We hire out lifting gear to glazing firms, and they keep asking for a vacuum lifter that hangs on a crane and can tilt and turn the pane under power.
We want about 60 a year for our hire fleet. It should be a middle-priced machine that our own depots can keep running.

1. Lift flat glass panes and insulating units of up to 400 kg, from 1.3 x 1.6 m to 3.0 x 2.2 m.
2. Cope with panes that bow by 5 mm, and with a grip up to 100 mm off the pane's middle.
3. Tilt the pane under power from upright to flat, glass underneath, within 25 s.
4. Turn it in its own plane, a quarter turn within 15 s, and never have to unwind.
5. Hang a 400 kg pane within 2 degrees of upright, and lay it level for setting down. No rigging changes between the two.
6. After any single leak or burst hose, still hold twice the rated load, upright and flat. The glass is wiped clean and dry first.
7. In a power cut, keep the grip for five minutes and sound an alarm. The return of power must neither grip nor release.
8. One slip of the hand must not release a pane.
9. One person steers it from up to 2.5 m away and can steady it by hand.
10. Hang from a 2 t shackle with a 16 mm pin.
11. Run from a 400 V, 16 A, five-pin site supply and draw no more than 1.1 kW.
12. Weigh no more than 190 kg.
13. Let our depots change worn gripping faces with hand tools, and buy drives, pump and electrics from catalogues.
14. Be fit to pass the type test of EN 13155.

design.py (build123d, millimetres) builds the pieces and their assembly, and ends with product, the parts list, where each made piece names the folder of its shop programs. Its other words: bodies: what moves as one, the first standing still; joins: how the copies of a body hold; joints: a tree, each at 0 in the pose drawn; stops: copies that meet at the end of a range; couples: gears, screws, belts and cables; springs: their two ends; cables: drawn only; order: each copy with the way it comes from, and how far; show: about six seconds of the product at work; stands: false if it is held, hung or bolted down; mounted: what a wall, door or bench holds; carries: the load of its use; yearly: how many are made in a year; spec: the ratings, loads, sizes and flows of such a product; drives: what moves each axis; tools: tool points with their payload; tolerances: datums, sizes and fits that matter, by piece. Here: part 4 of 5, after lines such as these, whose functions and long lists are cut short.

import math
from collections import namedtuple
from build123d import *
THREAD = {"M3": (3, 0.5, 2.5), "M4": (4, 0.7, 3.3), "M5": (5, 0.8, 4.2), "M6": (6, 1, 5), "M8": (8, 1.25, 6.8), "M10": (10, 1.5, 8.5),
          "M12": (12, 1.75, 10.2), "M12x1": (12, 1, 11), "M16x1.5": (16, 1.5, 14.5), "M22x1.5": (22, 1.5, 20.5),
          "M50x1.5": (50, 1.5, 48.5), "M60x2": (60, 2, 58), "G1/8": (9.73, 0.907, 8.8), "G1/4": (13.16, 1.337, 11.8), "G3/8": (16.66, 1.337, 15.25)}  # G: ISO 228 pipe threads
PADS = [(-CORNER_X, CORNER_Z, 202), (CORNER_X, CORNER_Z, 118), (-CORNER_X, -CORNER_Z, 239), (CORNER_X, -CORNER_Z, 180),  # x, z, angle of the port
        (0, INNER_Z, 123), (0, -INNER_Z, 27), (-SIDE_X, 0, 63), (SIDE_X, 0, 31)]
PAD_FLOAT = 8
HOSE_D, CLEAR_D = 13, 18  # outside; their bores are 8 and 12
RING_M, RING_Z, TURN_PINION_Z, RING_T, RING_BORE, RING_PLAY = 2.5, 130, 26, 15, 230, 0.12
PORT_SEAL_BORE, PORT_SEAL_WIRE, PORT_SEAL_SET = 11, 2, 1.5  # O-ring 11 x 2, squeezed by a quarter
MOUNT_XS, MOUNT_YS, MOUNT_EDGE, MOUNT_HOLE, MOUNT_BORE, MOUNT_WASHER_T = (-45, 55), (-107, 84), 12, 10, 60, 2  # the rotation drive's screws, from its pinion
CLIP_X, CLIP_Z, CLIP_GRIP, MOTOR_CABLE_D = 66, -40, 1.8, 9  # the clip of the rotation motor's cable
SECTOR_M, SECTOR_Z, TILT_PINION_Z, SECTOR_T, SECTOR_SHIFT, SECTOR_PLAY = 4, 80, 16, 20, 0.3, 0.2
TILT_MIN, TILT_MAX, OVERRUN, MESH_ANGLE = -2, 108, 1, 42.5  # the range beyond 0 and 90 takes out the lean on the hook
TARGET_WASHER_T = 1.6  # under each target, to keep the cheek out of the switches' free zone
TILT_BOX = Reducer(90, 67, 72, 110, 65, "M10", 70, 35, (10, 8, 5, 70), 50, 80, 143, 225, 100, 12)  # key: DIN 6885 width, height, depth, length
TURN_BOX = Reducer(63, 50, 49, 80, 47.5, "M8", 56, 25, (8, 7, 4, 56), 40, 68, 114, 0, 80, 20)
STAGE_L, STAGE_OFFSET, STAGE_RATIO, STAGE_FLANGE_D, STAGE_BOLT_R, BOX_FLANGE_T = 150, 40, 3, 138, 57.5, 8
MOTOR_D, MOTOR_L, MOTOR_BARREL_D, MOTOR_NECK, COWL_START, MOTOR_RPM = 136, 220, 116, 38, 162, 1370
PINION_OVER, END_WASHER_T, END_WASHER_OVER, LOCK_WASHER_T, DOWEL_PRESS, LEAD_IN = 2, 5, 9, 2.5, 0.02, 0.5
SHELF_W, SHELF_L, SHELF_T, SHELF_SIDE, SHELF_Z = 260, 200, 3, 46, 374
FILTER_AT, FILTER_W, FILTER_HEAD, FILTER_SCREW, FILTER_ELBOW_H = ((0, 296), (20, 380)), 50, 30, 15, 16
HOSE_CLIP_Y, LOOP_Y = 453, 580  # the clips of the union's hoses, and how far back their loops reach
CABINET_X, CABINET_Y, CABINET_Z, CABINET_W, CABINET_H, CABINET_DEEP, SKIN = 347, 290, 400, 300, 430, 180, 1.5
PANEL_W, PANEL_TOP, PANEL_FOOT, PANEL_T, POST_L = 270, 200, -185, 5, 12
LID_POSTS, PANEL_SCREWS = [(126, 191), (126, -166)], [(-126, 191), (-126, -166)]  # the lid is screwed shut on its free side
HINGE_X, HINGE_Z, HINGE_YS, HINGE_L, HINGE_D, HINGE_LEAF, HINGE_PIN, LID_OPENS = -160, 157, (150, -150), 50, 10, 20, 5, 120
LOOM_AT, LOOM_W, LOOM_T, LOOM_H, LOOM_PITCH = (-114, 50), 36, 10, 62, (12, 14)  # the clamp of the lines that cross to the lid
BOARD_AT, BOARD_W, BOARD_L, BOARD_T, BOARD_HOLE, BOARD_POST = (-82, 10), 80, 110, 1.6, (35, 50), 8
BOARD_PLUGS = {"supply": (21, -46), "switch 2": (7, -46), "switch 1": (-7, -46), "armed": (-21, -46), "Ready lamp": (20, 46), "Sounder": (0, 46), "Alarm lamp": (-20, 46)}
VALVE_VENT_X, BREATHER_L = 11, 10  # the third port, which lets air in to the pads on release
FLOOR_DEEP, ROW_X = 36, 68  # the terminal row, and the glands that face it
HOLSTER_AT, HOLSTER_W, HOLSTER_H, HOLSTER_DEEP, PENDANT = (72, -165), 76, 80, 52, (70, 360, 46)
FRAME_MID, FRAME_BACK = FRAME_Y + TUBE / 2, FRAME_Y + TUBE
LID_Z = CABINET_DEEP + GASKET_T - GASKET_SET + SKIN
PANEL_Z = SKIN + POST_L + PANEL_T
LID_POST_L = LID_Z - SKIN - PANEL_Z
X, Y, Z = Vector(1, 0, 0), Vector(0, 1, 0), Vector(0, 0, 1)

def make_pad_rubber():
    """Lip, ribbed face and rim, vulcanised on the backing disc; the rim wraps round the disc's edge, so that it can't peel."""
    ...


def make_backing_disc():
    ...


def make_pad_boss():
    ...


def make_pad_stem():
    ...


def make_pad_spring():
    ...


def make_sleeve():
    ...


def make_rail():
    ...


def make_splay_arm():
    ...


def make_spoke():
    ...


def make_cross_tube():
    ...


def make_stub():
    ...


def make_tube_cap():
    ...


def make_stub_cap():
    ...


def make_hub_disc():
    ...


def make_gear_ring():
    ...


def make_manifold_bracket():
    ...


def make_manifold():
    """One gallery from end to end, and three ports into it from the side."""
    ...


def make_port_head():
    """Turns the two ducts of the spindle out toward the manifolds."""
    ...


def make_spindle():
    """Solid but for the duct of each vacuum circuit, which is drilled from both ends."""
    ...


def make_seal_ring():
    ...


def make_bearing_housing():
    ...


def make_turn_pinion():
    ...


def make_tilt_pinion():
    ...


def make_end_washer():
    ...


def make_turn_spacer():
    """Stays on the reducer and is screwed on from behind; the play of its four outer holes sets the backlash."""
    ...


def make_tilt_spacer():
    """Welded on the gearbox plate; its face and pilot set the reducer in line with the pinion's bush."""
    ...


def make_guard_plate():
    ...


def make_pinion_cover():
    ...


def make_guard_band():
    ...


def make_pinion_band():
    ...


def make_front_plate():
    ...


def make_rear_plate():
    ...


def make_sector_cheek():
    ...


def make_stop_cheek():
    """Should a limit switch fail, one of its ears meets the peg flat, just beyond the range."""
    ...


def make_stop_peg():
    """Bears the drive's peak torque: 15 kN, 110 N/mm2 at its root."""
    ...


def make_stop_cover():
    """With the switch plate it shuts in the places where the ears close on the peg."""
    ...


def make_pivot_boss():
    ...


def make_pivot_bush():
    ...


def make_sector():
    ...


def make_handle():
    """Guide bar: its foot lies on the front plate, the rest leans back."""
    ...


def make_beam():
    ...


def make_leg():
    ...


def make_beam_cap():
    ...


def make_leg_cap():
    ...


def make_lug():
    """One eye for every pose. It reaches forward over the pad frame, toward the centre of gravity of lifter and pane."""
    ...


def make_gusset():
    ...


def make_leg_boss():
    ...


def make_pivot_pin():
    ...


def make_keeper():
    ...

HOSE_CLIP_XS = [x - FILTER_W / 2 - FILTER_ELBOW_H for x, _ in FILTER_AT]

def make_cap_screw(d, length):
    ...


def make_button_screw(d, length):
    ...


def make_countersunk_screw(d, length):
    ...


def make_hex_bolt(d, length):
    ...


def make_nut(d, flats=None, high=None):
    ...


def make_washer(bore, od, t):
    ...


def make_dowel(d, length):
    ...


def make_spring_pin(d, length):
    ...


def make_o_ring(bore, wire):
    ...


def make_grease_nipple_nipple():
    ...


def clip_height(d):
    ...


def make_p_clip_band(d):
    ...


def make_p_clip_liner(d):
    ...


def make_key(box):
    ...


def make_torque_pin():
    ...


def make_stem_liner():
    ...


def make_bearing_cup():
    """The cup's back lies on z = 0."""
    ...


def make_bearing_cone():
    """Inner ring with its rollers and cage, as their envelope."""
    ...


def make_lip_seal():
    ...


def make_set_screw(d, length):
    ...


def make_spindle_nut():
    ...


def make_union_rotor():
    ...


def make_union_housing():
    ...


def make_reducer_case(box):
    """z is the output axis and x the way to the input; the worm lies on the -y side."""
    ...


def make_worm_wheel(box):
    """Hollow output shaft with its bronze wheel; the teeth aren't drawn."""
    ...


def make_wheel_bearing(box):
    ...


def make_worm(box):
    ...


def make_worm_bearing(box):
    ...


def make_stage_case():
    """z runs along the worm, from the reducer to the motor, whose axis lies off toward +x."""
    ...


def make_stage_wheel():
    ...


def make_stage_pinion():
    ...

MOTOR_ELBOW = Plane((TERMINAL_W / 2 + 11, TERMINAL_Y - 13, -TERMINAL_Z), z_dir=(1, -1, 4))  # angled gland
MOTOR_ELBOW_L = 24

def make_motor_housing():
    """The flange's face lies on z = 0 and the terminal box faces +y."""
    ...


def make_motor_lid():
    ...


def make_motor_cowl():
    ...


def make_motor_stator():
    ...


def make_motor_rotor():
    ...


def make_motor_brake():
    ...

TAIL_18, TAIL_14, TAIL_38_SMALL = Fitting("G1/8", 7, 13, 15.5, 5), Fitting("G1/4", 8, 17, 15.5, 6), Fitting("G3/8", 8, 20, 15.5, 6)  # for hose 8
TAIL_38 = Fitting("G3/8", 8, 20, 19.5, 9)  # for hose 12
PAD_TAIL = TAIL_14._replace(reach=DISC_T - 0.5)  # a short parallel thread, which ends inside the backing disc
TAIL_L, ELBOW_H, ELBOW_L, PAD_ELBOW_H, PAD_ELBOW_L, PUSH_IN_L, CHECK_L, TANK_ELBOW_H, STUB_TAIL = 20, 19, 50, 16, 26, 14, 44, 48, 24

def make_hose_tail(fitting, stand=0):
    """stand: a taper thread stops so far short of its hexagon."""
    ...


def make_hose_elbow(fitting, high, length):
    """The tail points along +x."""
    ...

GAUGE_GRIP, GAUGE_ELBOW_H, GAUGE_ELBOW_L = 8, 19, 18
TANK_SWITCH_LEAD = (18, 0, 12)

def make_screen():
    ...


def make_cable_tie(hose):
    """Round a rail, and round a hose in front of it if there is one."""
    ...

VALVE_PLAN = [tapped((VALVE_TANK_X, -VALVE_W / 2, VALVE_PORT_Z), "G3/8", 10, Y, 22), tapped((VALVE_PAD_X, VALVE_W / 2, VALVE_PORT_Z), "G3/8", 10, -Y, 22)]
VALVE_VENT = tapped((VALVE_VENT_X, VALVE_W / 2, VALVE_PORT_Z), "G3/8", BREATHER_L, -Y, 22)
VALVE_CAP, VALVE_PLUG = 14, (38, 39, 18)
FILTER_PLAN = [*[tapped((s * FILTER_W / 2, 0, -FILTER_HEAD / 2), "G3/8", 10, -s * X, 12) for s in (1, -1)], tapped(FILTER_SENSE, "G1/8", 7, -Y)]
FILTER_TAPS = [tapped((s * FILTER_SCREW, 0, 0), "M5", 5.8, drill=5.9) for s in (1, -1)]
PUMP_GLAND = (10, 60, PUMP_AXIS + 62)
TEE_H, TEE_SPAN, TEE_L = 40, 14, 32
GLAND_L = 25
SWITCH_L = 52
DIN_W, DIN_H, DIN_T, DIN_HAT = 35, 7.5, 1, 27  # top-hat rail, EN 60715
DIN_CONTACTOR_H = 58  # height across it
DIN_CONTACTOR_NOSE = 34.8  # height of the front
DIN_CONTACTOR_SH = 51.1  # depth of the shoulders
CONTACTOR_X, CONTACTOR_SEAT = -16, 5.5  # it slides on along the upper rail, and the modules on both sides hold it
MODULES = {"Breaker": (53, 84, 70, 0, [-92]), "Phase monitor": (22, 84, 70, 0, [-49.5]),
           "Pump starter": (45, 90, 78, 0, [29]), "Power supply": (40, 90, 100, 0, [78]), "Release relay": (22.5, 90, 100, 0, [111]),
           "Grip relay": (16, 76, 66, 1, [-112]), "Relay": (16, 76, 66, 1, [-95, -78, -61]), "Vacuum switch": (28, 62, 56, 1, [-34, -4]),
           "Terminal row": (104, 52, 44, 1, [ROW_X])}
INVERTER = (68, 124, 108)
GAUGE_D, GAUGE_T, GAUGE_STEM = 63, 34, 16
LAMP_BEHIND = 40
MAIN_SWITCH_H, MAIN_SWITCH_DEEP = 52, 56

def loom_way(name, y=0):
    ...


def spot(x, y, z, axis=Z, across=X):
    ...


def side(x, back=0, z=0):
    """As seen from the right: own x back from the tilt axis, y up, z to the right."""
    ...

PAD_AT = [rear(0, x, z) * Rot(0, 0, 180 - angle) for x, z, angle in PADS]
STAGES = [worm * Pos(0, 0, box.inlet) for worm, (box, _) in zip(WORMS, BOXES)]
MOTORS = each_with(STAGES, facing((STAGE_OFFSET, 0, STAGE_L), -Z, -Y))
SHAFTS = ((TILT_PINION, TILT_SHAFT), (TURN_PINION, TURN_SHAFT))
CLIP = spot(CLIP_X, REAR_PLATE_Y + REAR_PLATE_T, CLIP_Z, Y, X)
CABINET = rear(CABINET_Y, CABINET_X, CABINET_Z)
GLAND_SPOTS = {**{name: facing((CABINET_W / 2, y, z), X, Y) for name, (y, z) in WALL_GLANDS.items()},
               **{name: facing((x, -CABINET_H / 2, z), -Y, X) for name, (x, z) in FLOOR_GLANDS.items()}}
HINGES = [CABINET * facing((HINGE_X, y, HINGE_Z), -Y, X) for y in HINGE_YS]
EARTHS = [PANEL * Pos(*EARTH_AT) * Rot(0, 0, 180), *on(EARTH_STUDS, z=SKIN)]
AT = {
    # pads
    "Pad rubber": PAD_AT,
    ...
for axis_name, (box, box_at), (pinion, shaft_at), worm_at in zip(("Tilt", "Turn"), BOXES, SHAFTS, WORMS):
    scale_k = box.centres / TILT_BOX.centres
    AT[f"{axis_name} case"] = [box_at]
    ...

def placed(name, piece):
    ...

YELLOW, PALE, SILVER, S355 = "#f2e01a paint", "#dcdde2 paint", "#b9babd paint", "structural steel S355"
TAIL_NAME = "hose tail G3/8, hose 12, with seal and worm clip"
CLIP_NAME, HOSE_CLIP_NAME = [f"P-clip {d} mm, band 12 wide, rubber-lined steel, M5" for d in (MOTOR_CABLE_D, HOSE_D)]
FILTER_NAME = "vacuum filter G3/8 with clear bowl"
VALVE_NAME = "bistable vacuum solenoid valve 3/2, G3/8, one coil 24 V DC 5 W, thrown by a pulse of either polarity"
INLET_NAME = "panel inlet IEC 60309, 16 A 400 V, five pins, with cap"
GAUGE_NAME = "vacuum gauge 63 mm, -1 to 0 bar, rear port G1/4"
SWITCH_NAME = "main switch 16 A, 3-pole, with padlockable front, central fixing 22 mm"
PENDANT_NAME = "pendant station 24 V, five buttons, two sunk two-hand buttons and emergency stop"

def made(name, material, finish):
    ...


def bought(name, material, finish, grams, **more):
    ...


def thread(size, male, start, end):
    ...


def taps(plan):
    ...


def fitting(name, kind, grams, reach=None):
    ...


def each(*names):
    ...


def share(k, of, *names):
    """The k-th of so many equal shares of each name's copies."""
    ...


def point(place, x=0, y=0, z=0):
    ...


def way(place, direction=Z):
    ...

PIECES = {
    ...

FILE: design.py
    "Filter head": bought(FILTER_NAME, "aluminium", "black paint", 130, threads=taps(FILTER_PLAN + FILTER_TAPS)),
    "Filter bowl": bought(FILTER_NAME, "PC", "clear", 22),
    "Filter element": bought(FILTER_NAME, "HDPE", "white plastic", 7),
    "Filter screw": {"bought": "ISO7380 M5x8"},
    "Filter tail": fitting(TAIL_NAME, TAIL_38, 42),
    "Filter elbow": fitting("elbow hose tail R3/8, hose 8, with worm clip", TAIL_38_SMALL, 48),
    "Hose clip": bought(HOSE_CLIP_NAME, "zinc steel", "zinc steel", 6.3),
    "Hose clip liner": bought(HOSE_CLIP_NAME, "rubber", "black rubber", 1.4, flexible=True),
    "Hose clip screw": {"bought": "ISO7380 M5x12"},
    "Hose clip nut": {"bought": "ISO7040 M5"},
    "Sense fitting": fitting("push-in fitting G1/8, tube 6", TAIL_18, 10, 6),
    "Valve body": bought(VALVE_NAME, "aluminium", "brass", 280, threads=taps([*VALVE_PLAN, VALVE_VENT])),
    "Valve foot": bought(VALVE_NAME, "PA6-GF30", "black plastic", 30),
    "Valve coil": bought(VALVE_NAME, "PA6-GF30", "black plastic", 170),
    "Valve screw": {"bought": "ISO4762 M4x35"},
    "Valve nut": {"bought": "CLINCH M4"},
    "Valve elbow": fitting("elbow hose tail R3/8, hose 12, with worm clip", TAIL_38, 70),
    "Breather": bought("sintered breather plug G3/8, flush, with hexagon socket", "sintered bronze", "bronze", 11, threads=[thread("G3/8", True, 0, -BREATHER_L)]),
    "Valve tail": fitting(TAIL_NAME, TAIL_38, 42),
    "Cabinet": made("Cabinet", "steel DC01", PALE),
    "Cabinet bolt": {"bought": "ISO4017 M8x16"},
    "Cabinet washer": bought("serrated lock washer DIN 6798 A 8.4", "spring steel", "zinc steel", 0.8),
    "Cabinet nut": {"bought": "ISO4032 M8"},
    "Weld nut": bought("square weld nut DIN 928 M8", "cold-heading steel C10C", YELLOW, 7, threads=[thread("M8", False, 0, 6.5)]),
    "Hinge base": bought("weld-on cabinet hinge 50 mm: frame half, with stop at 120 degrees", "mild steel S235", PALE, 170),
    "Hinge leaf": bought("weld-on cabinet hinge 50 mm: door half", "mild steel S235", PALE, 19),
    "Loom clamp": bought("split strain-relief block for eight lines, self-adhesive foot", "PA6 V0", "black plastic", 25),
    "Hinge pin": bought("hinge pin 5 x 50, knurled under its head", "stainless steel 304", "stainless steel", 8),
    "Lid screw": bought("button head sealing screw M5 x 10, O-ring under its head", "stainless steel 304", "stainless steel", 2, threads=[thread("M5", True, 0, -10)]),
    "Cabinet lid": made("Cabinet lid", "steel DC01", PALE),
    "Lid gasket": made("Lid gasket", "foam", "black foam"),
    "Panel post": bought(f"hexagon standoff M5 x {POST_L}, tapped through", "brass", "nickel", 4, threads=[thread("M5", False, 0, POST_L)]),
    "Post screw": bought("button head sealing screw M5 x 8, O-ring under its head", "bolt steel 23MnB4", "blackened steel", 2, threads=[thread("M5", True, 0, -8)]),
    "Lid post": bought(f"hexagon standoff M5 x {LID_POST_L:g}, male and female", "free-cutting steel 11SMnPb30", "zinc steel", 70,
                       threads=[thread("M5", True, 0, -10), thread("M5", False, LID_POST_L, LID_POST_L - 12)]),
    "Panel screw": {"bought": "ISO7380 M5x10"},
    "Mounting panel": made("Mounting panel", "aluminium 5052-H32", "aluminium"),
    "Din rail": bought("top-hat rail 35 x 7.5, 250 long", "steel DC01", "zinc steel", 80),
    "Rail screw": {"bought": "ISO7380 M4x6"},
    "Breaker": bought("circuit breaker 3-pole C6, 400 V", "PA6 V0", "white plastic", 300),
    "Phase monitor": bought("phase sequence monitor 400 V", "PA6 V0", "grey plastic", 110),
    "Contactor": bought("contactor 3-pole 9 A, coil 24 V DC", "PA6-GF30 V0", "dark grey plastic", 129.6),
    "Pump starter": bought("motor starter: contactor, coil 24 V DC, with thermal overload 0.4 to 0.63 A", "PA6 V0", "dark grey plastic", 330),
    "Grip relay": bought("latching relay 24 V DC, two coils, 2 changeover 8 A, on socket", "PA6 V0", "blue plastic", 70),
    "Power supply": bought("rail power supply 400 V to 24 V, 60 W", "PA6 V0", "light grey plastic", 330),
    "Release relay": bought("two-hand safety relay 24 V DC, ISO 13851 type III C, output delayed by 2 s", "PA6 V0", "yellow plastic", 180),
    "Relay": bought("relay 24 V DC, 2 changeover 8 A, on socket", "PA6 V0", "blue plastic", 60),
    "Vacuum switch": bought("vacuum switch, contact closed above 60 kPa of vacuum, through ports for tube 6", "PA6 V0", "black plastic", 70),
    "Terminal row": bought("terminal row, 20 two-tier terminals 2.5 mm2, with earth terminals", "PA6 V0", "grey plastic", 210),
    "Inverter": bought("frequency inverter 400 V 0.4 kW, 1.5 A, with brake relay", "PC-ABS V0", "dark grey plastic", 700),
    "Inverter screw": {"bought": "ISO4762 M4x8"},
    "Earth screw": {"bought": "ISO7380 M4x6"},
    "Earth stud": {"bought": "STUD M4x10"},
    "Earth nut": {"bought": "ISO10511 M4"},
    "Earth washer": bought("serrated lock washer DIN 6798 A 4.3", "spring steel", "zinc steel", 0.2),
    "Earth lug": bought("crimp ring lug M4 for 1.5 mm2, bare", "copper", "tin", 1),
    "Board post": bought("hexagon standoff M3 x 8, male and female", "brass", "nickel", 2,
                         threads=[thread("M3", True, 0, -5), thread("M3", False, BOARD_POST, BOARD_POST - 6)]),
    "Alarm board": made("Alarm board", "FR4", "green"),
    "Board screw": {"bought": "ISO7380 M3x6"},
    "Inlet base": bought(INLET_NAME, "PA6 V0", "#a01820 plastic", 110, threads=[thread("M50x1.5", False, 14, 24)]),
    "Inlet body": bought(INLET_NAME, "PA6 V0", "white plastic", 90, threads=[thread("M50x1.5", True, 15, 24), thread("M50x1.5", True, 60, 68)]),
    "Inlet cap": bought(INLET_NAME, "PA6 V0", "#a01820 plastic", 60, threads=[thread("M50x1.5", False, 60, 69)]),
    "Inlet screw": {"bought": "ISO4762 M4x12"},
    "Inlet nut": {"bought": "ISO4032 M4"},
    "Gland": bought("dome gland M16x1.5, black, with strain relief", "PA6", "black plastic", 8, threads=[thread("M16x1.5", True, 0, -8)]),
    "Gland nut": bought("gland lock nut M16x1.5", "PA6", "black plastic", 2, threads=[thread("M16x1.5", False, 0, 5)]),
    "Gauge case": bought(GAUGE_NAME, "stainless steel 304", "stainless steel", 130, threads=[thread("G1/4", True, 0, -GAUGE_STEM)]),
    "Gauge dial": bought(GAUGE_NAME, "aluminium", "white paint", 5),
    "Gauge pointer": bought(GAUGE_NAME, "aluminium", "black paint", 1),
    "Gauge nut": bought("lock nut G1/4", "brass", "brass", 6, threads=[thread("G1/4", False, 0, 5)]),
    "Gauge elbow": bought("swivel push-in elbow, G1/4 female with flat seal, tube 6", "brass", "nickel", 28, threads=[thread("G1/4", False, 0, GAUGE_GRIP)]),
    "Ready lamp": bought("signal lamp 22 mm, LED, 6 to 24 V, green", "PC V0", "green plastic", 22, threads=[thread("M22x1.5", True, 0, -16)]),
    "Alarm lamp": bought("signal lamp 22 mm, LED, 6 to 24 V, red", "PC V0", "red plastic", 22, threads=[thread("M22x1.5", True, 0, -16)]),
    "Sounder": bought("panel sounder 22 mm, 6 to 24 V, 90 dB", "PC V0", "black plastic", 22, threads=[thread("M22x1.5", True, 0, -16)]),
    "Lamp nut": bought("panel nut M22x1.5", "PA6", "black plastic", 3, threads=[thread("M22x1.5", False, 0, 6)]),
    "Main switch": bought(SWITCH_NAME, "PA6 V0", "grey plastic", 110, threads=[thread("M22x1.5", True, 0, 8)]),
    "Switch knob": bought(SWITCH_NAME, "PA6", "red plastic", 40, threads=[thread("M22x1.5", False, 0, 9)]),
    "Holster": made("Holster", "steel DC01", PALE),
    "Pendant": bought(PENDANT_NAME, "PP", "#f0a818 plastic", 590),
    "Pendant key": bought(PENDANT_NAME, "PA6", "black plastic", 4),
    "Stop button": bought(PENDANT_NAME, "PA6", "red plastic", 20),
}

PAD_PARTS = ("Pad rubber", "Backing disc", "Pad boss", "Pad stem", "Boss screw", "Pad screw", "Inlet screen", "Pad elbow", "Stem washer", "Stem screw")
MOTOR_FIXED = ("Motor housing", "Motor lid", "Motor cowl", "Motor stator", "Motor brake", "Motor bearing")
PAD_NUMBERS = range(len(PADS))
AXES = ("Tilt", "Turn")

BODIES = {
    "hanger": ["Beam-1"],
    "carrier": [*each("Front plate", "Rear plate", "Bearing housing", "Sector cheek", "Stop cheek", "Pivot boss", "Pivot bush", "Target bolt", "Handle", "Sector",
                      "Target washer", "Sector bolt",
                      "Sector dowel", "Bearing cup", "Lip seal", "Union housing", "Union tail", "Torque pin", "Torque nut", "Guard plate", "Guard band", "Pinion band",
                      "Pinion cover", "Guard screw", "Cable clip", "Clip liner", "Clip screw", "Turn spacer", "Mount washer", "Mount screw", "Turn box bolt",
                      "Turn case", "Turn wheel bearing", "Turn worm bearing"), *share(1, 2, "Stage case", "Stage bolt", "Motor bolt", *MOTOR_FIXED)],
    "frame": each("Hub disc", "Rail", "Splay arm", "Spoke", "Cross tube", "Stub", "Tube cap", "Stub cap", "Sleeve", "Stem liner", "Pad spring", "Manifold bracket", "Manifold",
                  "Manifold screw",
                  "Manifold tail", "Hose tie", "Rail tie", "Gear ring", "Ring bolt", "Ring dowel", "Spindle", "Hub bolt", "Port head", "Head screw", "Head tail",
                  "Port seal", "Bearing cone", "Seal ring", "Spindle nut", "Locking screw", "Union rotor", "Union screw"),
    **{f"pad {k + 1}": share(k, len(PADS), *PAD_PARTS) for k in PAD_NUMBERS},
    "lid": [*each("Cabinet lid", "Lid gasket", "Hinge leaf", "Loom clamp", "Holster", "Gauge case", "Gauge dial", "Gauge pointer", "Gauge nut", "Gauge elbow",
                  "Ready lamp", "Alarm lamp", "Sounder", "Lamp nut", "Main switch", "Switch knob", "Pendant", "Pendant key", "Stop button"),
            "Earth stud-2", "Earth washer-3", "Earth lug-3", "Earth nut-2"],
    **{f"lid screw {k + 1}": [copy] for k, copy in enumerate(each("Lid screw"))},
}
LID_SCREW_TURNS = 12
JOINTS = [
    {"name": "tilt", "type": "hinge", "on": "hanger", "moves": "carrier", "at": point(side(0)), "axis": [1, 0, 0], "range": [TILT_MIN, TILT_MAX]},
    {"name": "rotation", "type": "hinge", "on": "carrier", "moves": "frame", "at": point(side(0)), "axis": [0, 1, 0]},
    # A pad can also turn on its stem, as far as its hose lets it, until the pane holds it
    *[{"name": f"float {k + 1}", "type": "slide", "on": "frame", "moves": f"pad {k + 1}", "at": point(PAD_AT[k], z=FRAME_MID), "axis": [0, 1, 0],
       "range": [0, PAD_FLOAT]} for k in PAD_NUMBERS],
    {"name": "lid", "type": "hinge", "on": "hanger", "moves": "lid", "at": point(HINGES[0]), "axis": way(HINGES[0]), "range": [0, LID_OPENS], "holds_by": "hand",
     "after": {f"lid screw {k + 1}": 360 * LID_SCREW_TURNS for k in range(len(LID_POSTS))}},
    *[{"name": f"lid screw {k + 1}", "type": "screw", "on": "hanger", "moves": f"lid screw {k + 1}", "at": point(at), "axis": way(at), "pitch": THREAD["M5"][1],
       "range": [0, 360 * LID_SCREW_TURNS], "comes_out": True} for k, at in enumerate(AT["Lid screw"])],
]
COUPLES = []
for k, (axis_name, joint, host, wheel, teeth) in enumerate(zip(AXES, ("tilt", "rotation"), ("hanger", "carrier"), ("Sector-1", "Gear ring-1"), (SECTOR_Z, RING_Z))):
    (pinion, shaft_at), name = SHAFTS[k], axis_name.lower()
    stages = (("pinion", shaft_at, JOINTS[k]["axis"], [*each(f"{axis_name} pinion", f"{axis_name} key", f"{axis_name} wheel"),
            *share(k, 2, "End washer", "Lock washer", "End screw")]),
              ("worm", STAGES[k], way(STAGES[k]), [*each(f"{axis_name} worm"), *share(k, 2, "Stage wheel")]),
              ("rotor", MOTORS[k], way(STAGES[k]), share(k, 2, "Motor rotor", "Stage pinion")))
    for stage, place, direction, copies in stages:
        BODIES[f"{name} {stage}"] = copies
        JOINTS.append({"name": f"{name} {stage}", "type": "hinge", "on": host, "moves": f"{name} {stage}", "at": point(place), "axis": direction})
    COUPLES += [{"follows": f"{name} pinion", "drive": joint, "ratio": -teeth / pinion.teeth, "between": [f"{axis_name} pinion-1", wheel]},
                {"follows": f"{name} worm", "drive": f"{name} pinion", "ratio": pinion.box.ratio, "between": [f"{axis_name} worm-1", f"{axis_name} wheel-1"], "unit": True},
                {"follows": f"{name} rotor", "drive": f"{name} worm", "ratio": -STAGE_RATIO, "between": share(k, 2, "Stage pinion", "Stage wheel"), "unit": True}]

# 1.74 N m at the motor, through 1500:1 and 1200:1 at about 45%, gives 1170 and 940 N m; the rotation's inverter is limited to the 600 that its reducer bears.
DRIVES = [{"joint": joint, "by": share(k, 2, "Motor stator", "Motor rotor"), "rated": rated, "peak": peak, "brake": True,
           "speed": round(6 * MOTOR_RPM / (STAGE_RATIO * SHAFTS[k][0].box.ratio * teeth / SHAFTS[k][0].teeth), 1)}
          for k, (joint, teeth, rated, peak) in enumerate((("tilt", SECTOR_Z, 1100, 1700), ("rotation", RING_Z, 600, 900)))]


def pairs(kind, firsts, seconds):
    """Joins each of the firsts to its partner; a shorter list of partners is repeated."""
    return [[first, seconds[k % len(seconds)], kind] for k, first in enumerate(firsts)]


def copies_of(name, *numbers):
    return [f"{name}-{number}" for number in numbers]


PAD_TUBES = [*copies_of("Splay arm", 2, 1, 4, 3), *each("Cross tube"), *copies_of("Stub", 2, 1)]
JOINS = [
    *pairs("overmould", each("Pad rubber"), each("Backing disc")), *pairs("press", each("Inlet screen"), each("Pad rubber")),
    *pairs("press", each("Stem liner"), each("Sleeve")), *pairs("press", each("Pivot bush"), each("Pivot boss")), ["Pinion bush-1", "Steady plate-1", "press"],
    *pairs("press", each("Bearing cup", "Lip seal"), each("Bearing housing")), ["Bearing cone-1", "Spindle-1", "press"],
    *pairs("press", each("Ring dowel"), each("Gear ring")), *pairs("press", each("Ring dowel"), each("Hub disc")), *pairs("press", each("Sector dowel"), each("Sector")),
    *pairs("tie", each("Hose tie", "Rail tie"), copies_of("Rail", 2, 1, 1, 1)), *pairs("glue", each("Lid gasket", "Loom clamp"), each("Cabinet lid")),
    ["Pendant-1", "Holster-1", "rests"], *pairs("press", each("Hinge pin"), each("Hinge base")),
    *pairs("press", each("Pump nozzle"), each("Pump tee")),
    *[pair for name, module in MODULES.items() for pair in pairs("snap", each(name), copies_of("Din rail", module[3] + 1))],
    *pairs("press", each("Earth stud"), each("Cabinet", "Cabinet lid")), *pairs("press", each("Valve nut"), each("Cabinet")),
    # A gauge comes as one unit, and its pointer turns with its movement
    *pairs("press", each("Gauge pointer"), each("Gauge dial")), *pairs("press", each("Gauge dial"), each("Gauge case")),
    # MIG fillet welds: pad frame
    *pairs("weld", each("Spoke", "Rail"), each("Hub disc")), *pairs("weld", each("Spoke"), copies_of("Cross tube", 1, 1, 2, 2)),
    *pairs("weld", copies_of("Cross tube", 1, 1, 2, 2), each("Rail")), *pairs("weld", each("Splay arm"), each("Rail")), *pairs("weld", each("Stub"), each("Rail")),
    *pairs("weld", each("Tube cap", "Stub cap"), each("Splay arm", "Spoke", "Stub")), *pairs("weld", each("Sleeve"), PAD_TUBES),
    *pairs("weld", each("Manifold bracket"), copies_of("Rail", 2, 1)),
    # carrier and guard; the pivot bosses are welded on the cheeks' inner sides only, clear of the sector
    *pairs("weld", each("Bearing housing", "Sector cheek", "Stop cheek", "Handle"), each("Front plate")),
    *pairs("weld", each("Bearing housing", "Sector cheek", "Stop cheek"), each("Rear plate")),
    *pairs("weld", each("Pivot boss"), each("Stop cheek", "Sector cheek")), *pairs("weld", each("Guard band", "Pinion band"), each("Guard plate")),
    ["Pinion cover-1", "Pinion band-1", "weld"],
    # hanger, tanks and cabinet
    ["Holster-1", "Cabinet lid-1", "weld"], ["Stop peg-1", "Switch plate-1", "weld"], ["Tilt spacer-1", "Gearbox plate-1", "weld"],
    *pairs("weld", each("Hinge base"), each("Cabinet")), *pairs("weld", each("Hinge leaf"), each("Cabinet lid")), *pairs("weld", each("Weld nut"), ["Cabinet channel-2"]),
    *pairs("weld", each("Leg", "Beam cap", "Lug", "Gusset", "Pump shelf"), each("Beam")), *pairs("weld", each("Gusset"), each("Lug")),
    *pairs("weld", each("Leg cap", "Leg boss"), each("Leg")),
    *pairs("weld", each("Gearbox plate", "Steady plate", "Switch plate"), copies_of("Leg", 2, 2, 1)), *pairs("weld", each("Cabinet channel"), ["Beam-1", "Leg-1"]),
    *pairs("weld", each("Tank"), each("Tank cap")), *pairs("weld", each("Tank"), each("Tank head")), ["Tank-1", "Tank-2", "weld"], ["Tank-2", "Cabinet channel-2", "weld"],
]


# ---------------------------------------------------------------- order of assembly
# Screws of the load path and the drives that have no lock washer, lock nut or patch go in with threadlocker, taper threads with sealant
def put(copies, direction=None, travel=40, **more):
    copies = each(copies) if isinstance(copies, str) else copies
    return {"put": copies, **({"from": list(direction), "travel": travel} if direction else {}), **more}


def axially(name, travel, copies=None, sign=1):
    """Each copy comes in along its own axis; those that come the same way share a step."""
    steps = {}
    for copy, place in zip(each(name), AT[name]):
        if copies is None or copy in copies:
            steps.setdefault(tuple(way(place, sign * Z)), []).append(copy)
    return [put(group, direction, travel) for direction, group in steps.items()]


def sidelong(name, k, hub):
    """The flange bolts of drive k come in from the side, and then along their axis."""
    steps = []
    for copy, place in list(zip(each(name), AT[name]))[4 * k:4 * k + 4]:
        local = (hub.inverse() * place).position
        steps.append(put([copy], path=[way(place, 20.2 * Z), way(hub, Vector(local.X, local.Y) * 1.6)]))
    return steps


def built(name, steps, direction, travel):
    """A group that is built aside, and then put in."""
    return [{"group": name, "steps": steps}, put([f"@{name}"], direction, travel)]


def pad_steps(k):
    own = lambda *names: share(k, len(PADS), *names)
    return built(f"pad {k + 1}", [put(own("Backing disc")), put(own("Pad rubber"), -Y), put(own("Pad boss"), Y), put(own("Boss screw"), -Y), put(own("Pad stem"), Y),
                                  put(own("Pad screw"), -Y),
                                  put(own("Inlet screen"), -Y), put(own("Pad elbow"), Y), put(own("Pad spring"), Y, 110)], -Y, 130)


def drive_steps(k):
    name, up = AXES[k], way(STAGES[k])
    return [put(each(*[f"{name} {part}" for part in ("case", "wheel", "wheel bearing", "worm", "worm bearing")])),
            put(share(k, 2, "Stage case", "Stage wheel", "Stage pinion"), up), *sidelong("Stage bolt", k, STAGES[k]),
            put(share(k, 2, *MOTOR_FIXED, "Motor rotor"), up), *sidelong("Motor bolt", k, MOTORS[k])]


def pinion_steps(k, direction):
    name = AXES[k]
    return [*built(f"{name.lower()} shaft", [put(f"{name} pinion"), *axially(f"{name} key", 10)], direction, 270),
            *[put(share(k, 2, part), -direction) for part in ("End washer", "Lock washer", "End screw")]]


def earth_steps(k, direction):
    return [put(share(k, len(EARTHS), part), direction) for part in ("Earth washer", "Earth lug")]


FRAME_STEPS = [
    put("Hub disc"), put("Spoke", -Y, 60), put(share(1, 2, "Tube cap"), -Y, 60), put("Cross tube", -Y, 60), put("Rail", -Y, 60), put("Splay arm", -Y, 60), put("Stub", -Y, 60),
    *axially("Tube cap", 10, share(0, 2, "Tube cap")), *axially("Stub cap", 10), put("Sleeve", -Y, 60), put("Manifold bracket", -Y), *axially("Stem liner", 30),
    put("Gear ring", Y), put("Ring bolt", -Y, 80), put("Ring dowel", Y), put("Spindle", Y), put("Hub bolt", -Y, 80),
    *built("port head", [put("Port head"), put(share(0, 2, "Port seal"), Y, 10), *axially("Head tail", 10)], -Y, 90), put("Head screw", -Y, 80),
    *[step for k in (0, 1) for step in built(f"manifold {k + 1}", [put(share(k, 2, "Manifold")), *axially("Manifold tail", 10, share(k, 2, "Manifold tail"))], -Y, 50)],
    put("Manifold screw", -Y), *[step for k in PAD_NUMBERS for step in pad_steps(k)], put("Stem washer", Y), put("Stem screw", Y),
    put(each("Hose tie", "Rail tie"), in_place="tied")]
CARRIER_STEPS = [
    put("Front plate"), put("Bearing housing", Y), put(each("Sector cheek", "Stop cheek"), Y), put("Rear plate", Y), *axially("Pivot boss", 30), put("Handle", Y),
    *axially("Pivot bush", 40), put(["Bearing cup-1", "Bearing cone-1"], -Y, 50), put(["Lip seal-1"], -Y),
    put("Sector", -X, 50), put("Sector dowel", -X), put("Sector bolt", -X), put("Target washer", X), put("Target bolt", X),
    *built("gear guard", [put("Guard plate"), put("Pinion band", -Y), put("Guard band", -Y), put("Pinion cover", -Y)], -Y, 30), put("Guard screw", -Y),
    *built("pad frame", FRAME_STEPS, -Y, 180), put(["Bearing cup-2", "Bearing cone-2"], Y, 70), put("Seal ring", Y), put(["Lip seal-2"], Y), put("Spindle nut", Y),
    *axially("Locking screw", 90),
    *built("union", [put(each("Union rotor", "Union housing")), put(share(1, 2, "Port seal"), -Y, 10), put("Union tail", Y)], Y, 40),
    put("Union screw", Y, 90), put("Torque pin", Y, 80),
    put("Torque nut", -Y, 10), *built("turn drive", [*drive_steps(1), put("Turn spacer", -Y), put("Turn box bolt", -Y), *pinion_steps(1, -Y)], Y, 200),
    put("Mount washer", Y, 120), put("Mount screw", Y, 120), put(each("Cable clip", "Clip liner"), Y), put("Clip screw", Y)]
PANEL_STEPS = [
    put("Mounting panel"), put("Din rail", Y), put("Rail screw", Y), put("Contactor", X, 140),
    put(each(*MODULES), Y), put("Inverter", Y), put("Inverter screw", Y, 120), *earth_steps(0, Y), put("Earth screw", Y), put("Board post", Y), put("Alarm board", Y),
    put("Board screw", Y)]
LID_STEPS = [
    put("Cabinet lid"), put("Holster", Y), put("Hinge leaf", X), put(["Earth stud-2"], Y), *earth_steps(2, -Y), put(["Earth nut-2"], -Y),
    put("Lid gasket", -Y), *[put(share(k, 2, "Gauge case", "Gauge dial", "Gauge pointer"), Y) for k in (0, 1)], put("Gauge nut", -Y), put("Gauge elbow", -Y),
    put(each("Ready lamp", "Alarm lamp", "Sounder"), Y, 50), put("Lamp nut", -Y, 50), put("Main switch", -Y), put("Switch knob", Y), put("Loom clamp", -Y)]
CABINET_STEPS = [
    put("Cabinet"), put("Hinge base", X), put("Valve nut", Y, 200), put(["Earth stud-1"], -Y), *earth_steps(1, Y), put(["Earth nut-1"], Y),
    put("Panel post", Y, 200), put("Post screw", -Y),
    *[step for k, name in enumerate(("Valve elbow", "Valve tail"))
      for step in built(f"valve {k + 1}", [put(share(k, 2, "Valve body", "Valve foot", "Valve coil")), *axially(name, 10),
                                           *axially("Breather", 12, share(k, 2, "Breather"))], -Y, 40)], put("Valve screw", -Y, 50),
    put(each("Inlet base", "Inlet body", "Inlet cap"), Z), put("Inlet screw", Z, 120), put("Inlet nut", -Z, 10), *axially("Gland", 10), *axially("Gland nut", 10)]
ORDER = [
    put("Beam"), put("Leg", -Z), *axially("Beam cap", 10, ["Beam cap-1"]), put(["Beam cap-2"], -X, 10), put("Leg cap", -Z, 10), *axially("Leg boss", 60), put("Lug", Z),
    put("Gusset", Z, 90),
    put("Gearbox plate", -X), put("Tilt spacer", -X), put("Steady plate", X), put("Switch plate", -X), put("Stop peg", -X, 60), put("Cabinet channel", Y), put("Weld nut", -Y),
    put("Pump shelf", Y),
    *[step for k in (1, 0) for step in built(f"tank {k + 1}", [put(share(k, 2, "Tank")), put(share(k, 2, "Tank cap"), -X), put(share(k, 2, "Tank head"), X)], -Y, 110)],
    put("Pinion bush", X), *built("tilt drive", drive_steps(0), -X, 60), put("Tilt box bolt", X, 36),
    *built("carrier", CARRIER_STEPS, -Y, 420), *axially("Pivot pin", 100), *axially("Keeper", 10), *axially("Keeper screw", 18), *axially("Grease nipple", 10),
    *pinion_steps(0, X), put("Pinion hood", X, 50), *axially("Hood screw", 20), put(share(1, 2, "Switch nut"), path=[[-2, 0, 0], [0, 80, 0]]), put("Limit switch", X, 50),
    put(share(0, 2, "Switch nut"), X, 25), put("Stop cover", -X, 45), put("Cover screw", -X),
    put(each("Drain plug", "Tank elbow", "Tank tail", "Check valve", "Tank switch"), X, 10),
    *[step for k in (0, 1) for step in built(f"filter {k + 1}", [put(share(k, 2, "Filter head", "Filter bowl", "Filter element")), put(share(k, 2, "Filter tail"), X, 10),
                                                                 put(share(k, 2, "Filter elbow"), -X, 10), put(share(k, 2, "Sense fitting"), Y, 10)], -Z, 30)],
    put("Filter screw", Z), *[put(share(k, 2, "Hose clip", "Hose clip liner"), -Z) for k in (0, 1)], put("Hose clip screw", -Z), put("Hose clip nut", Z),
    {"group": "pump", "steps": [put("Pump"), put(each("Pump tee", "Silencer"), X, 10), put("Pump nozzle", -Z)]}, put(["@pump"], path=[[0, 0, 10], [0, 200, 0]]), put("Pump bolt", -Z, 14),
    *built("cabinet", CABINET_STEPS, Y, 60), put(each("Cabinet washer")[:4], Y, 200), put("Cabinet bolt", Y, 200), put(each("Cabinet washer")[4:], -Y), put("Cabinet nut", -Y),
    *built("panel", PANEL_STEPS, Y, 190), put("Panel screw", Y, 180), put("Lid post", Y, 180), *built("lid", LID_STEPS, Y, 70), put("Hinge pin", Z, 55), put("Lid screw", Y),
    put(each("Pendant", "Pendant key", "Stop button"), path=[[0, 0, HOLSTER_H + 5], [0, 80, 0]])]


# ---------------------------------------------------------------- hoses and cables
BODY_OF = {copy: body for body, copies in BODIES.items() for copy in copies}
BLACK_HOSE, CLEAR_HOSE, NYLON_TUBE, GREY_CABLE, BLACK_CABLE = "black rubber", "clear", "blue plastic", "light grey plastic", "black plastic"


def leaving(name, number, lead, at=(0, 0, TAIL_L), out=Z):
    """A line's end on a copy, and its first corner, lead further out."""
    body, place = BODY_OF.get(f"{name}-{number}", "hanger"), AT[name][number - 1]
    return [(body, Vector(point(place, *(Vector(at) + out * step)))) for step in (0, lead)]


def via(body, *points, place=spot(0, 0, 0)):
    return [(body, Vector(point(place, *p))) for p in points]


def line(d, finish, start, middle, end, radius=200):
    """Straights from corner to corner, each corner rounded as widely as its straights and radius allow."""
    bodies, points = zip(*start, *middle, *end[::-1])
    legs = [b - a for a, b in zip(points, points[1:])]
    turns = [0, *[math.tan(math.radians(a.get_angle(b)) / 2) for a, b in zip(legs, legs[1:])], 0]
    widest = [leg.length / max(a + b, 1e-6) for leg, a, b in zip(legs, turns, turns[1:])]
    through = [(bodies[0], points[0], legs[0])]
    for k in range(1, len(legs)):
        reach = min(widest[k - 1], widest[k], radius) * turns[k]
        through += [(bodies[k], points[k] - legs[k - 1].normalized() * reach, legs[k - 1]), (bodies[k], points[k] + legs[k].normalized() * reach, legs[k])]
    through.append((bodies[-1], points[-1], legs[-1]))
    kept = [now for now, after in zip(through, through[1:]) if (after[1] - now[1]).length > 2 or now is through[0]] + [through[-1]]
    kept = [now for k, now in enumerate(kept) if k == 0 or (now[1] - points[0]).length > 2]
    return {"d": d, "finish": finish, "through": [[body, [round(v, 2) for v in at], [round(v, 4) for v in leg.normalized()]] for body, at, leg in kept]}


def pad_hose(tail, lead, corners, pad, pad_lead):
    return line(HOSE_D, BLACK_HOSE, leaving("Manifold tail", tail, lead), via("frame", *corners), leaving("Pad elbow", pad, pad_lead, (PAD_ELBOW_L, 0, PAD_ELBOW_H), X))


def motor_gland(number, lead):
    return leaving("Motor housing", number, lead, MOTOR_ELBOW.from_local_coords((0, 0, MOTOR_ELBOW_L)), MOTOR_ELBOW.z_dir)


def inside(*points):
    return via("hanger", *points, place=CABINET)


def on_lid(*points):
    return via("lid", *points, place=CABINET)


def slung(fixed, moving):
    """Two runs of one line, and between them a free loop."""
    return {**fixed, "through": fixed["through"] + moving["through"]}


def union_hose(k):
    """From a filter through its clip on the shelf, and on to the union in a free loop in the machine's middle plane, 55 or more from the sector."""
    x, high = HOSE_CLIP_XS[k - 1], SHELF_Z - clip_height(HOSE_D)
    clipped = via("hanger", (x, HOSE_CLIP_Y - 17, high), (x, LOOP_Y, high))
    tail = leaving("Union tail", k, 50)
    return slung(line(HOSE_D, BLACK_HOSE, leaving("Filter elbow", k, 9, (PAD_ELBOW_L, 0, FILTER_ELBOW_H), X), clipped, via("hanger", (x, LOOP_Y, high - 100))),
                 line(HOSE_D, BLACK_HOSE, tail[1:], [], tail[:1]))


def gland(name, lead):
    """The corners on both sides of a gland, from the outside in."""
    number = list(GLAND_SPOTS).index(name) + 1
    return [leaving("Gland", number, step, (0, 0, 0))[1] for step in (GLAND_L + lead[0], -8 - lead[1])]


def terminal(name, number, edge, level, x=0):
    """A wire's end on the upper (1) or lower (-1) terminals of a device; it rises to level above the cabinet's front wall."""
    high, top = (0.85 * MODULES[name][1], 0.7 * MODULES[name][2]) if name in MODULES else (INVERTER[1] - 8, INVERTER[2])
    return leaving(name, number, level - PANEL_Z - top, (x, edge * 0.46 * high, top))


def contactor_terminal(edge, level, x):
    """The same on a shoulder of the contactor."""
    top = CONTACTOR_SEAT + DIN_CONTACTOR_SH
    return leaving("Contactor", 1, level - PANEL_Z - DIN_H - DIN_CONTACTOR_SH, (x, edge * (DIN_CONTACTOR_H + DIN_CONTACTOR_NOSE) / 4, top))


def behind(lamp, level):
    """A lead's end on the back of a lamp in the lid."""
    return leaving(lamp, 1, LID_Z - LAMP_BEHIND - level, (0, 0, -LAMP_BEHIND), -Z)


def main_switch(edge, lead):
    return leaving("Main switch", 1, lead, (0, edge * MAIN_SWITCH_H / 2, -SKIN - MAIN_SWITCH_DEEP / 2), edge * Y)


def gauge_port(number, lead):
    return leaving("Gauge elbow", number, lead, (GAUGE_ELBOW_L, 0, GAUGE_ELBOW_H), X)


def plug(name, level):
    """Out of a screw terminal's mouth on the board, and up."""
    out = Y if BOARD_PLUGS[name][1] > 0 else -Y
    mouth = Vector(*BOARD_PLUGS[name], BOARD_T + 4) + 4 * out
    return [*leaving("Alarm board", 1, 13, mouth, out), leaving("Alarm board", 1, level - PANEL_Z - BOARD_POST - mouth.Z, mouth + 13 * out)[1]]


def wire(d, start, end, *corners, finish=BLACK_CABLE):
    return line(d, finish, start, inside(*corners), end, 3.5 * d)


def lid_line(d, start, in_cabinet, in_lid, end, finish=BLACK_CABLE):
    """Crosses to the lid on the hinges' side, with a loop that lets it open."""
    return line(d, finish, start, [*inside(*in_cabinet), *on_lid(*in_lid)], end, 5 * d)


def through_loom(name, before, after, up=1):
    """The corners before and after the loom clamp, and its two faces."""
    ys = (-LOOM_T / 2 - before, -LOOM_T / 2, LOOM_T / 2, LOOM_T / 2 + after)
    return [Vector(*LOOM_AT, LID_Z - SKIN) + loom_way(name, up * y) for y in ys]


def into_row(x, lead):
    return leaving("Terminal row", 1, lead, (x, -MODULES["Terminal row"][1] / 2, FLOOR_DEEP - PANEL_Z), -Y)


def beside_row(y):
    return leaving("Terminal row", 1, 5, (MODULES["Terminal row"][0] / 2, y, FLOOR_DEEP - PANEL_Z), X)


def under_inverter(number, lead, z):
    return leaving("Inverter", number, lead, (0, -INVERTER[1] / 2, z - PANEL_Z), -Y)


def vacuum_port(number, y, level):
    return leaving("Vacuum switch", number, level - PANEL_Z - MODULES["Vacuum switch"][2], (0, y, MODULES["Vacuum switch"][2]))


# Each circuit: pump, nozzle, check valve, tank, valve, filter, union, spindle, manifold, four pads. The corner pads are one circuit, the others the second.
HOSES = [
    pad_hose(5, 25, [(-123, 56, 130), (-113, 57, 172), (-197, 58, 352)], 1, 60),
    pad_hose(3, 16, [(-24, 42, 19), (6, 42, 41), (42, 56, 70), (85, 56, 120), (118, 42, 165), (142, 42, 240), (143, 48, 345)], 2, 90),
    pad_hose(1, 25, [(-135, 62.5, -148), (-190, 62.5, -275), (-222, 55, -385)], 3, 85),
    pad_hose(2, 22, [(-15, 38, -23), (52, 35, -22), (104, 37, -90), (143, 62.5, -175), (196, 62.5, -305)], 4, 75),
    pad_hose(6, 25, [(127, 58, 150), (127, 58, 235)], 5, 115),
    pad_hose(9, 38, [(12, 43, -75), (20, 40, -125)], 6, 40),
    pad_hose(8, 14, [(22, 38, -9), (-36, 30, -2), (-135, 31, 21), (-215, 37, 30)], 7, 45),
    pad_hose(7, 26, [(54, 36, 92), (150, 35, 98), (255, 37, 36)], 8, 60),
    line(HOSE_D, BLACK_HOSE, leaving("Head tail", 1, 30), via("frame", (-27, 58, 110), (-32, 46, 232), (-140, 40, 195)), leaving("Manifold tail", 4, 42)),
    line(HOSE_D, BLACK_HOSE, leaving("Head tail", 2, 64), [], leaving("Manifold tail", 10, 36)),
    *[union_hose(k) for k in (1, 2)],
    # hose 12: tank, valve, filter
    line(CLEAR_D, CLEAR_HOSE, leaving("Valve elbow", 1, 52, (ELBOW_L, 0, ELBOW_H), X), via("hanger", (549, 255, 250)), leaving("Tank tail", 1, 56)),
    line(CLEAR_D, CLEAR_HOSE, leaving("Valve tail", 1, 48), via("hanger", (466, 240, 244)), leaving("Tank elbow", 1, 34, (STUB_TAIL, 0, TANK_ELBOW_H), X)),
    line(CLEAR_D, CLEAR_HOSE, leaving("Valve elbow", 2, 41, (ELBOW_L, 0, ELBOW_H), X),
         via("hanger", (213, 261, 365), (205, 201, 239), (205, 201, 71), (205, 337, 76), (118, 387, 239)), leaving("Filter tail", 2, 58)),
    line(CLEAR_D, CLEAR_HOSE, leaving("Valve tail", 2, 46), via("hanger", (205, 229, 195), (205, 225, 104), (205, 344, 110), (96, 330, 243)), leaving("Filter tail", 1, 63)),
    # hose 8: check valve, pump
    line(HOSE_D, CLEAR_HOSE, leaving("Check valve", 1, 69, (STUB_TAIL, 0, CHECK_L), X), via("hanger", (390, 278, 40), (300, 278, 150), (116, 280, 150), (126, 318, 300)),
         leaving("Pump tee", 1, 70, (TEE_L, -TEE_SPAN, TEE_H), X), 50),
    line(HOSE_D, CLEAR_HOSE, leaving("Check valve", 2, 42, (STUB_TAIL, 0, CHECK_L), X), via("hanger", (370, 294, 165), (125, 300, 155), (118, 336, 301)),
         leaving("Pump tee", 1, 88, (TEE_L, TEE_SPAN, TEE_H), X), 50),
    # sensing lines: filter, vacuum switch, gauge
    line(6, NYLON_TUBE, leaving("Sense fitting", 1, 19, (0, 0, PUSH_IN_L)),
         [*via("hanger", (70, 352, 325), (69, 428, 325)), *gland("sense 1", (20, 20)), *inside((70, -74, 138), (40, -148, 128))], vacuum_port(1, -9, 128), 20),
    line(6, NYLON_TUBE, leaving("Sense fitting", 2, 20, (0, 0, PUSH_IN_L)), [*via("hanger", (100, 445, 359)), *gland("sense 2", (20, 20))], vacuum_port(2, 9, 138), 20),
    lid_line(6, vacuum_port(1, 9, 112), [(-110, -100, 111), (-139, -100, 149)], through_loom("gauge 2", 30, 31), gauge_port(2, 22), NYLON_TUBE),
    lid_line(6, vacuum_port(2, -9, 150), [(-60, -125, 165), (-116, -120, 170)], [*through_loom("gauge 1", 30, 10), (-120, 100, 174), (-110, 130, 172)],
             gauge_port(1, 30), NYLON_TUBE),
]
LEADS = [
    line(MOTOR_CABLE_D, BLACK_CABLE, motor_gland(1, 29), [*via("hanger", (-200, 500, 401), (-60, 495, 420), (110, 490, 400), (114, 441, 296)), *gland("tilt motor", (44, 20))],
         under_inverter(1, 53, 118), 60),
    line(MOTOR_CABLE_D, BLACK_CABLE, motor_gland(2, 78),
         [*via("carrier", (229, 288, -260), (156, 309, -256), (CLIP_X, 332, -198), (CLIP_X, 322, -82)),
          *via("carrier", *[(0, y, clip_height(MOTOR_CABLE_D)) for y in (42, -36)], place=CLIP),
          *via("hanger", (106, 389, 108), (118, 459, 257)), *gland("turn motor", (35, 20))],
         under_inverter(2, 66, 84), 60),
    line(7, BLACK_CABLE, leaving("Pump", 1, 25, PUMP_GLAND, Y), [*via("hanger", (90, 440, 560)), *gland("pump", (25, 20))], terminal("Pump starter", 1, 1, 138), 30),
    line(5, GREY_CABLE, leaving("Valve coil", 1, 14, VALVE_PLUG, -X), [*via("hanger", (405, 286, 450), (250, 286, 450), (155, 278, 400), (155, 278, 303)),
            *gland("valve 1", (17, 5))], beside_row(18), 20),
    line(5, GREY_CABLE, leaving("Valve coil", 2, 22, VALVE_PLUG, -X), [*via("hanger", (155, 278, 272)), *gland("valve 2", (17, 5))], beside_row(-13), 20),
    # the tank switches' leads run inside the lower channel
    line(4, BLACK_CABLE, leaving("Tank switch", 1, 10, TANK_SWITCH_LEAD, X), [*via("hanger", (442, 276, 214), (132, 274, 214), (140, 356, 245)), *gland("tank 1", (14, 5))],
         terminal("Terminal row", 1, -1, 68, 44), 20),
    line(4, BLACK_CABLE, leaving("Tank switch", 2, 8, TANK_SWITCH_LEAD, X),
         [*via("hanger", (444, 276, 191), (133, 275, 188), (143, 356, 217)), *gland("tank 2", (14, 5)), *inside((104, -184, 70))],
         terminal("Terminal row", 1, -1, 60, 34), 20),
    line(4, BLACK_CABLE, leaving("Limit switch", 1, 70, (0, 0, SWITCH_L)), [*via("hanger", (250, 292, 135)), *gland("limit 1", (14, 10))], into_row(27, 10), 20),
    line(4, BLACK_CABLE, leaving("Limit switch", 2, 58, (0, 0, SWITCH_L)), [*via("hanger", (226, 295, 132)), *gland("limit 2", (14, 6))], into_row(44, 20), 20),
    # the pendant's lead is a spiral cable that pulls out to 3 m; only its centre line is drawn
    line(10, BLACK_CABLE, leaving("Pendant", 1, 34, (0, PENDANT[1], PENDANT[2] / 2), Y),
         [*via("lid", (330, 535, 590)), *via("hanger", (330, 520, 240), (430, 505, 128)), *gland("pendant", (31, 29)), *inside((-20, -187, 131), (29, -196, 61))],
         into_row(-38, 37), 31),
    # 400 V inside the cabinet
    lid_line(7, leaving("Inlet base", 1, 24, (0, 0, -10), -Z), [(-65, 185, 115), (-45, 145, 130), (-140, 140, 135)], through_loom("mains in", 25, 160, -1),
             main_switch(-1, 40)),
    lid_line(7, terminal("Breaker", 1, 1, 120, 14), [(-95, 205, 128), (-134, 185, 138), (-130, 110, 150)], through_loom("mains out", 19, 33, -1), main_switch(1, 32)),
    wire(3, leaving("Inlet base", 1, 12, (18, 0, -10), -Z), leaving("Earth lug", 1, 11, (16, 0, 2.25), X), finish="green plastic"),
    wire(4, terminal("Breaker", 1, -1, 84, 4), terminal("Phase monitor", 1, -1, 84, -6)),
    wire(5, terminal("Breaker", 1, -1, 94, -14), contactor_terminal(-1, 94, -10)),
    wire(5, contactor_terminal(-1, 92, 8), terminal("Pump starter", 1, -1, 92, -2)),
    wire(4, terminal("Pump starter", 1, -1, 104, 12), terminal("Power supply", 1, -1, 104)),
    *[wire(5, contactor_terminal(1, level, x), terminal("Inverter", k, 1, level, 20)) for k, x, level in ((1, 14, 156), (2, 4, 145))],
    wire(3, leaving("Earth lug", 2, 22, (16, 0, 2.25), X), terminal("Terminal row", 1, -1, 72, -14), (38, -200, 72), finish="green plastic"),
    lid_line(3, terminal("Terminal row", 1, 1, 172, 40), [(100, -190, 172), (-103, -195, 176)], [*through_loom("earth", 30, 19), (-76, 74, 176)],
             leaving("Earth lug", 3, 40, (16, 0, 2.25), X), "green plastic"),
    # 24 V and signals
    wire(4, terminal("Power supply", 1, -1, 165, 14), terminal("Terminal row", 1, 1, 165, 14), finish=GREY_CABLE),
    wire(5, terminal("Release relay", 1, -1, 141), terminal("Terminal row", 1, 1, 130, -10), (103, 56, 135), finish=GREY_CABLE),
    *[wire(4, terminal("Inverter", k, -1, 152, -22 * (2 - k)), terminal("Terminal row", 1, 1, 152, x), finish=GREY_CABLE) for k, x in ((1, 0), (2, -24))],
    *[wire(4, terminal("Terminal row", 1, -1, 84 + 6 * k, -48 + 6 * k), terminal(*relay, -1, 84 + 6 * k), (-30, -150 - 6 * k, 84 + 6 * k), finish=GREY_CABLE)
      for k, relay in enumerate((("Relay", 3), ("Relay", 2), ("Relay", 1), ("Grip relay", 1)))],

    wire(4, terminal("Relay", 1, 1, 90, -4), terminal("Phase monitor", 1, -1, 90, 7), (-50, 82, 90), finish=GREY_CABLE),
    wire(4, terminal("Relay", 1, 1, 96, 4), contactor_terminal(-1, 96, -2), (-44, 77, 96), finish=GREY_CABLE),
    wire(4, terminal("Terminal row", 1, 1, 76, -46), terminal("Pump starter", 1, 1, 104, -16), (-31, -70, 103), (-30, 75, 104), finish=GREY_CABLE),
    wire(4, terminal("Terminal row", 1, 1, 97, -34), plug("supply", 97), (-30, -104, 97), finish=GREY_CABLE),
    wire(4, terminal("Grip relay", 1, 1, 84), plug("armed", 84), finish=GREY_CABLE),
    *[wire(4, terminal("Vacuum switch", k, 1, 72 + 6 * k), plug(f"switch {k}", 72 + 6 * k), finish=GREY_CABLE) for k in (1, 2)],
    lid_line(4, plug("Ready lamp", 76), [(-102, 50, 76), (-102, -20, 90)], through_loom("Ready lamp", 60, 14), behind("Ready lamp", 122), GREY_CABLE),
    lid_line(4, plug("Sounder", 66), [(-120, 60, 66), (-114, -30, 85)], through_loom("Sounder", 70, 22), behind("Sounder", 128), GREY_CABLE),
    lid_line(4, plug("Alarm lamp", 56), [(-128, 65, 56), (-128, -40, 80)], through_loom("Alarm lamp", 80, 36), behind("Alarm lamp", 131), GREY_CABLE),
    wire(4, terminal("Release relay", 1, 1, 104), terminal("Power supply", 1, 1, 104), finish=GREY_CABLE),
    wire(4, terminal("Relay", 2, 1, 75), terminal("Grip relay", 1, 1, 73, 5), (-94, -75, 81), finish=GREY_CABLE),
    wire(4, terminal("Relay", 3, 1, 89), terminal("Grip relay", 1, 1, 88, -5), (-88, -66, 104), finish=GREY_CABLE),
]

if __name__ == "__main__":
    assembly = Compound(children=[
        *placed("Pad rubber", make_pad_rubber()),  # Pad rubber
        *placed("Backing disc", make_backing_disc()),  # Backing disc
        *placed("Pad boss", make_pad_boss()),  # Pad boss
        *placed("Pad stem", make_pad_stem()),  # Pad stem
        *placed("Boss screw", make_button_screw(4, 16)),  # Boss screw
        *placed("Pad screw", make_button_screw(8, 20)),  # Pad screw
        *placed("Inlet screen", make_screen()),  # Inlet screen
        *placed("Pad elbow", make_hose_elbow(PAD_TAIL, PAD_ELBOW_H, PAD_ELBOW_L)),  # Pad elbow
        *placed("Pad spring", make_pad_spring()),  # Pad spring
        *placed("Stem washer", make_washer(9, 28, 3)),  # Stem washer
        *placed("Stem screw", make_button_screw(8, 20)),  # Stem screw
        *placed("Sleeve", make_sleeve()),  # Sleeve
        *placed("Stem liner", make_stem_liner()),  # Stem liner
        *placed("Rail", make_rail()),  # Rail
        *placed("Splay arm", make_splay_arm()),  # Splay arm
        *placed("Spoke", make_spoke()),  # Spoke
        *placed("Cross tube", make_cross_tube()),  # Cross tube
        *placed("Stub", make_stub()),  # Stub
        *placed("Tube cap", make_tube_cap()),  # Tube cap
        *placed("Stub cap", make_stub_cap()),  # Stub cap
        *placed("Hub disc", make_hub_disc()),  # Hub disc
        *placed("Manifold bracket", make_manifold_bracket()),  # Manifold bracket
        *placed("Manifold", make_manifold()),  # Manifold
        *placed("Manifold screw", make_cap_screw(5, 35)),  # Manifold screw
        *placed("Manifold tail", make_hose_tail(TAIL_14)),  # Manifold tail
        *placed("Hose tie", make_cable_tie(True)),  # Hose tie
        *placed("Rail tie", make_cable_tie(False)),  # Rail tie
        *placed("Gear ring", make_gear_ring()),  # Gear ring
        *placed("Ring bolt", make_button_screw(8, 20)),  # Ring bolt
        *placed("Ring dowel", make_dowel(8, 20)),  # Ring dowel
        *placed("Spindle", make_spindle()),  # Spindle
        *placed("Hub bolt", make_cap_screw(12, 20)),  # Hub bolt
        *placed("Port head", make_port_head()),  # Port head
        *placed("Head screw", make_cap_screw(4, 16)),  # Head screw
        *placed("Head tail", make_hose_tail(TAIL_18, 1)),  # Head tail
        *placed("Port seal", make_o_ring(PORT_SEAL_BORE, PORT_SEAL_WIRE)),  # Port seal
        *placed("Bearing cup", make_bearing_cup()),  # Bearing cup
        *placed("Bearing cone", make_bearing_cone()),  # Bearing cone
        *placed("Lip seal", make_lip_seal()),  # Lip seal
        *placed("Seal ring", make_seal_ring()),  # Seal ring
        *placed("Spindle nut", make_spindle_nut()),  # Spindle nut
        *placed("Locking screw", make_set_screw(6, 10)),  # Locking screw
        *placed("Union rotor", make_union_rotor()),  # Union rotor
        *placed("Union housing", make_union_housing()),  # Union housing
        *placed("Union screw", make_cap_screw(4, 16)),  # Union screw
        *placed("Union tail", make_hose_tail(TAIL_18)),  # Union tail
        *placed("Torque pin", make_torque_pin()),  # Torque pin
        *placed("Torque nut", make_nut(8)),  # Torque nut
        *placed("Guard plate", make_guard_plate()),  # Guard plate
        *placed("Guard band", make_guard_band()),  # Guard band
        *placed("Pinion band", make_pinion_band()),  # Pinion band
        *placed("Pinion cover", make_pinion_cover()),  # Pinion cover
        *placed("Guard screw", make_button_screw(5, 8)),  # Guard screw
        *placed("Front plate", make_front_plate()),  # Front plate
        *placed("Rear plate", make_rear_plate()),  # Rear plate
        *placed("Bearing housing", make_bearing_housing()),  # Bearing housing
        *placed("Sector cheek", make_sector_cheek()),  # Sector cheek
        *placed("Stop cheek", make_stop_cheek()),  # Stop cheek
        *placed("Pivot boss", make_pivot_boss()),  # Pivot boss
        *placed("Pivot bush", make_pivot_bush()),  # Pivot bush
        *placed("Stop peg", make_stop_peg()),  # Stop peg
        *placed("Stop cover", make_stop_cover()),  # Stop cover
        *placed("Cover screw", make_button_screw(5, 10)),  # Cover screw
        *placed("Target washer", make_washer(8.4, 16, TARGET_WASHER_T)),  # Target washer
        *placed("Target bolt", make_hex_bolt(8, 10)),  # Target bolt
        *placed("Handle", make_handle()),  # Handle
        *placed("Cable clip", make_p_clip_band(MOTOR_CABLE_D)),  # Cable clip
        *placed("Clip liner", make_p_clip_liner(MOTOR_CABLE_D)),  # Clip liner
        *placed("Clip screw", make_button_screw(5, 8)),  # Clip screw
        *placed("Sector", make_sector()),  # Sector
        *placed("Sector bolt", make_cap_screw(10, 30)),  # Sector bolt
        *placed("Sector dowel", make_spring_pin(10, 30)),  # Sector dowel
        *placed("Tilt pinion", make_tilt_pinion()),  # Tilt pinion
        *placed("Turn pinion", make_turn_pinion()),  # Turn pinion
        *placed("End washer", make_end_washer()),  # End washer
        *placed("End screw", make_hex_bolt(10, 25)),  # End screw
        *placed("Lock washer", make_washer(10.7, 16.6, LOCK_WASHER_T)),  # Lock washer
        *placed("Tilt spacer", make_tilt_spacer()),  # Tilt spacer
        *placed("Turn spacer", make_turn_spacer()),  # Turn spacer
        *placed("Tilt box bolt", make_cap_screw(10, 35)),  # Tilt box bolt
        *placed("Turn box bolt", make_countersunk_screw(8, 30)),  # Turn box bolt
        *placed("Mount washer", make_washer(8.7, 16.6, MOUNT_WASHER_T)),  # Mount washer
        *placed("Mount screw", make_cap_screw(8, 30)),  # Mount screw
        *placed("Tilt case", make_reducer_case(TILT_BOX)),  # Tilt case
        *placed("Tilt wheel", make_worm_wheel(TILT_BOX)),  # Tilt wheel
        *placed("Tilt wheel bearing", make_wheel_bearing(TILT_BOX)),  # Tilt wheel bearing
        *placed("Tilt worm", make_worm(TILT_BOX)),  # Tilt worm
        *placed("Tilt worm bearing", make_worm_bearing(TILT_BOX)),  # Tilt worm bearing
        *placed("Tilt key", make_key(TILT_BOX)),  # Tilt key
        *placed("Turn case", make_reducer_case(TURN_BOX)),  # Turn case
        *placed("Turn wheel", make_worm_wheel(TURN_BOX)),  # Turn wheel
        *placed("Turn wheel bearing", make_wheel_bearing(TURN_BOX)),  # Turn wheel bearing
        *placed("Turn worm", make_worm(TURN_BOX)),  # Turn worm
        *placed("Turn worm bearing", make_worm_bearing(TURN_BOX)),  # Turn worm bearing
        *placed("Turn key", make_key(TURN_BOX)),  # Turn key
        *placed("Stage case", make_stage_case()),  # Stage case
        *placed("Stage wheel", make_stage_wheel()),  # Stage wheel
        *placed("Stage pinion", make_stage_pinion()),  # Stage pinion
        *placed("Stage bolt", make_hex_bolt(8, 20)),  # Stage bolt
        *placed("Motor housing", make_motor_housing()),  # Motor housing
        *placed("Motor lid", make_motor_lid()),  # Motor lid
        *placed("Motor cowl", make_motor_cowl()),  # Motor cowl
        *placed("Motor stator", make_motor_stator()),  # Motor stator
        *placed("Motor rotor", make_motor_rotor()),  # Motor rotor
        *placed("Motor brake", make_motor_brake()),  # Motor brake
        *placed("Motor bearing", make_washer(15.06, 35, 11)),  # Motor bearing
        *placed("Motor bolt", make_hex_bolt(8, 20)),  # Motor bolt
        *placed("Beam", make_beam()),  # Beam
        *placed("Beam cap", make_beam_cap()),  # Beam cap
        *placed("Leg", make_leg()),  # Leg
        *placed("Leg cap", make_leg_cap()),  # Leg cap
        *placed("Lug", make_lug()),  # Lug
        *placed("Gusset", make_gusset()),  # Gusset
        *placed("Leg boss", make_leg_boss()),  # Leg boss
        *placed("Pivot pin", make_pivot_pin()),  # Pivot pin
        *placed("Keeper", make_keeper()),  # Keeper
        *placed("Keeper screw", make_button_screw(5, 16)),  # Keeper screw
        *placed("Grease nipple", make_grease_nipple_nipple()),  # Grease nipple
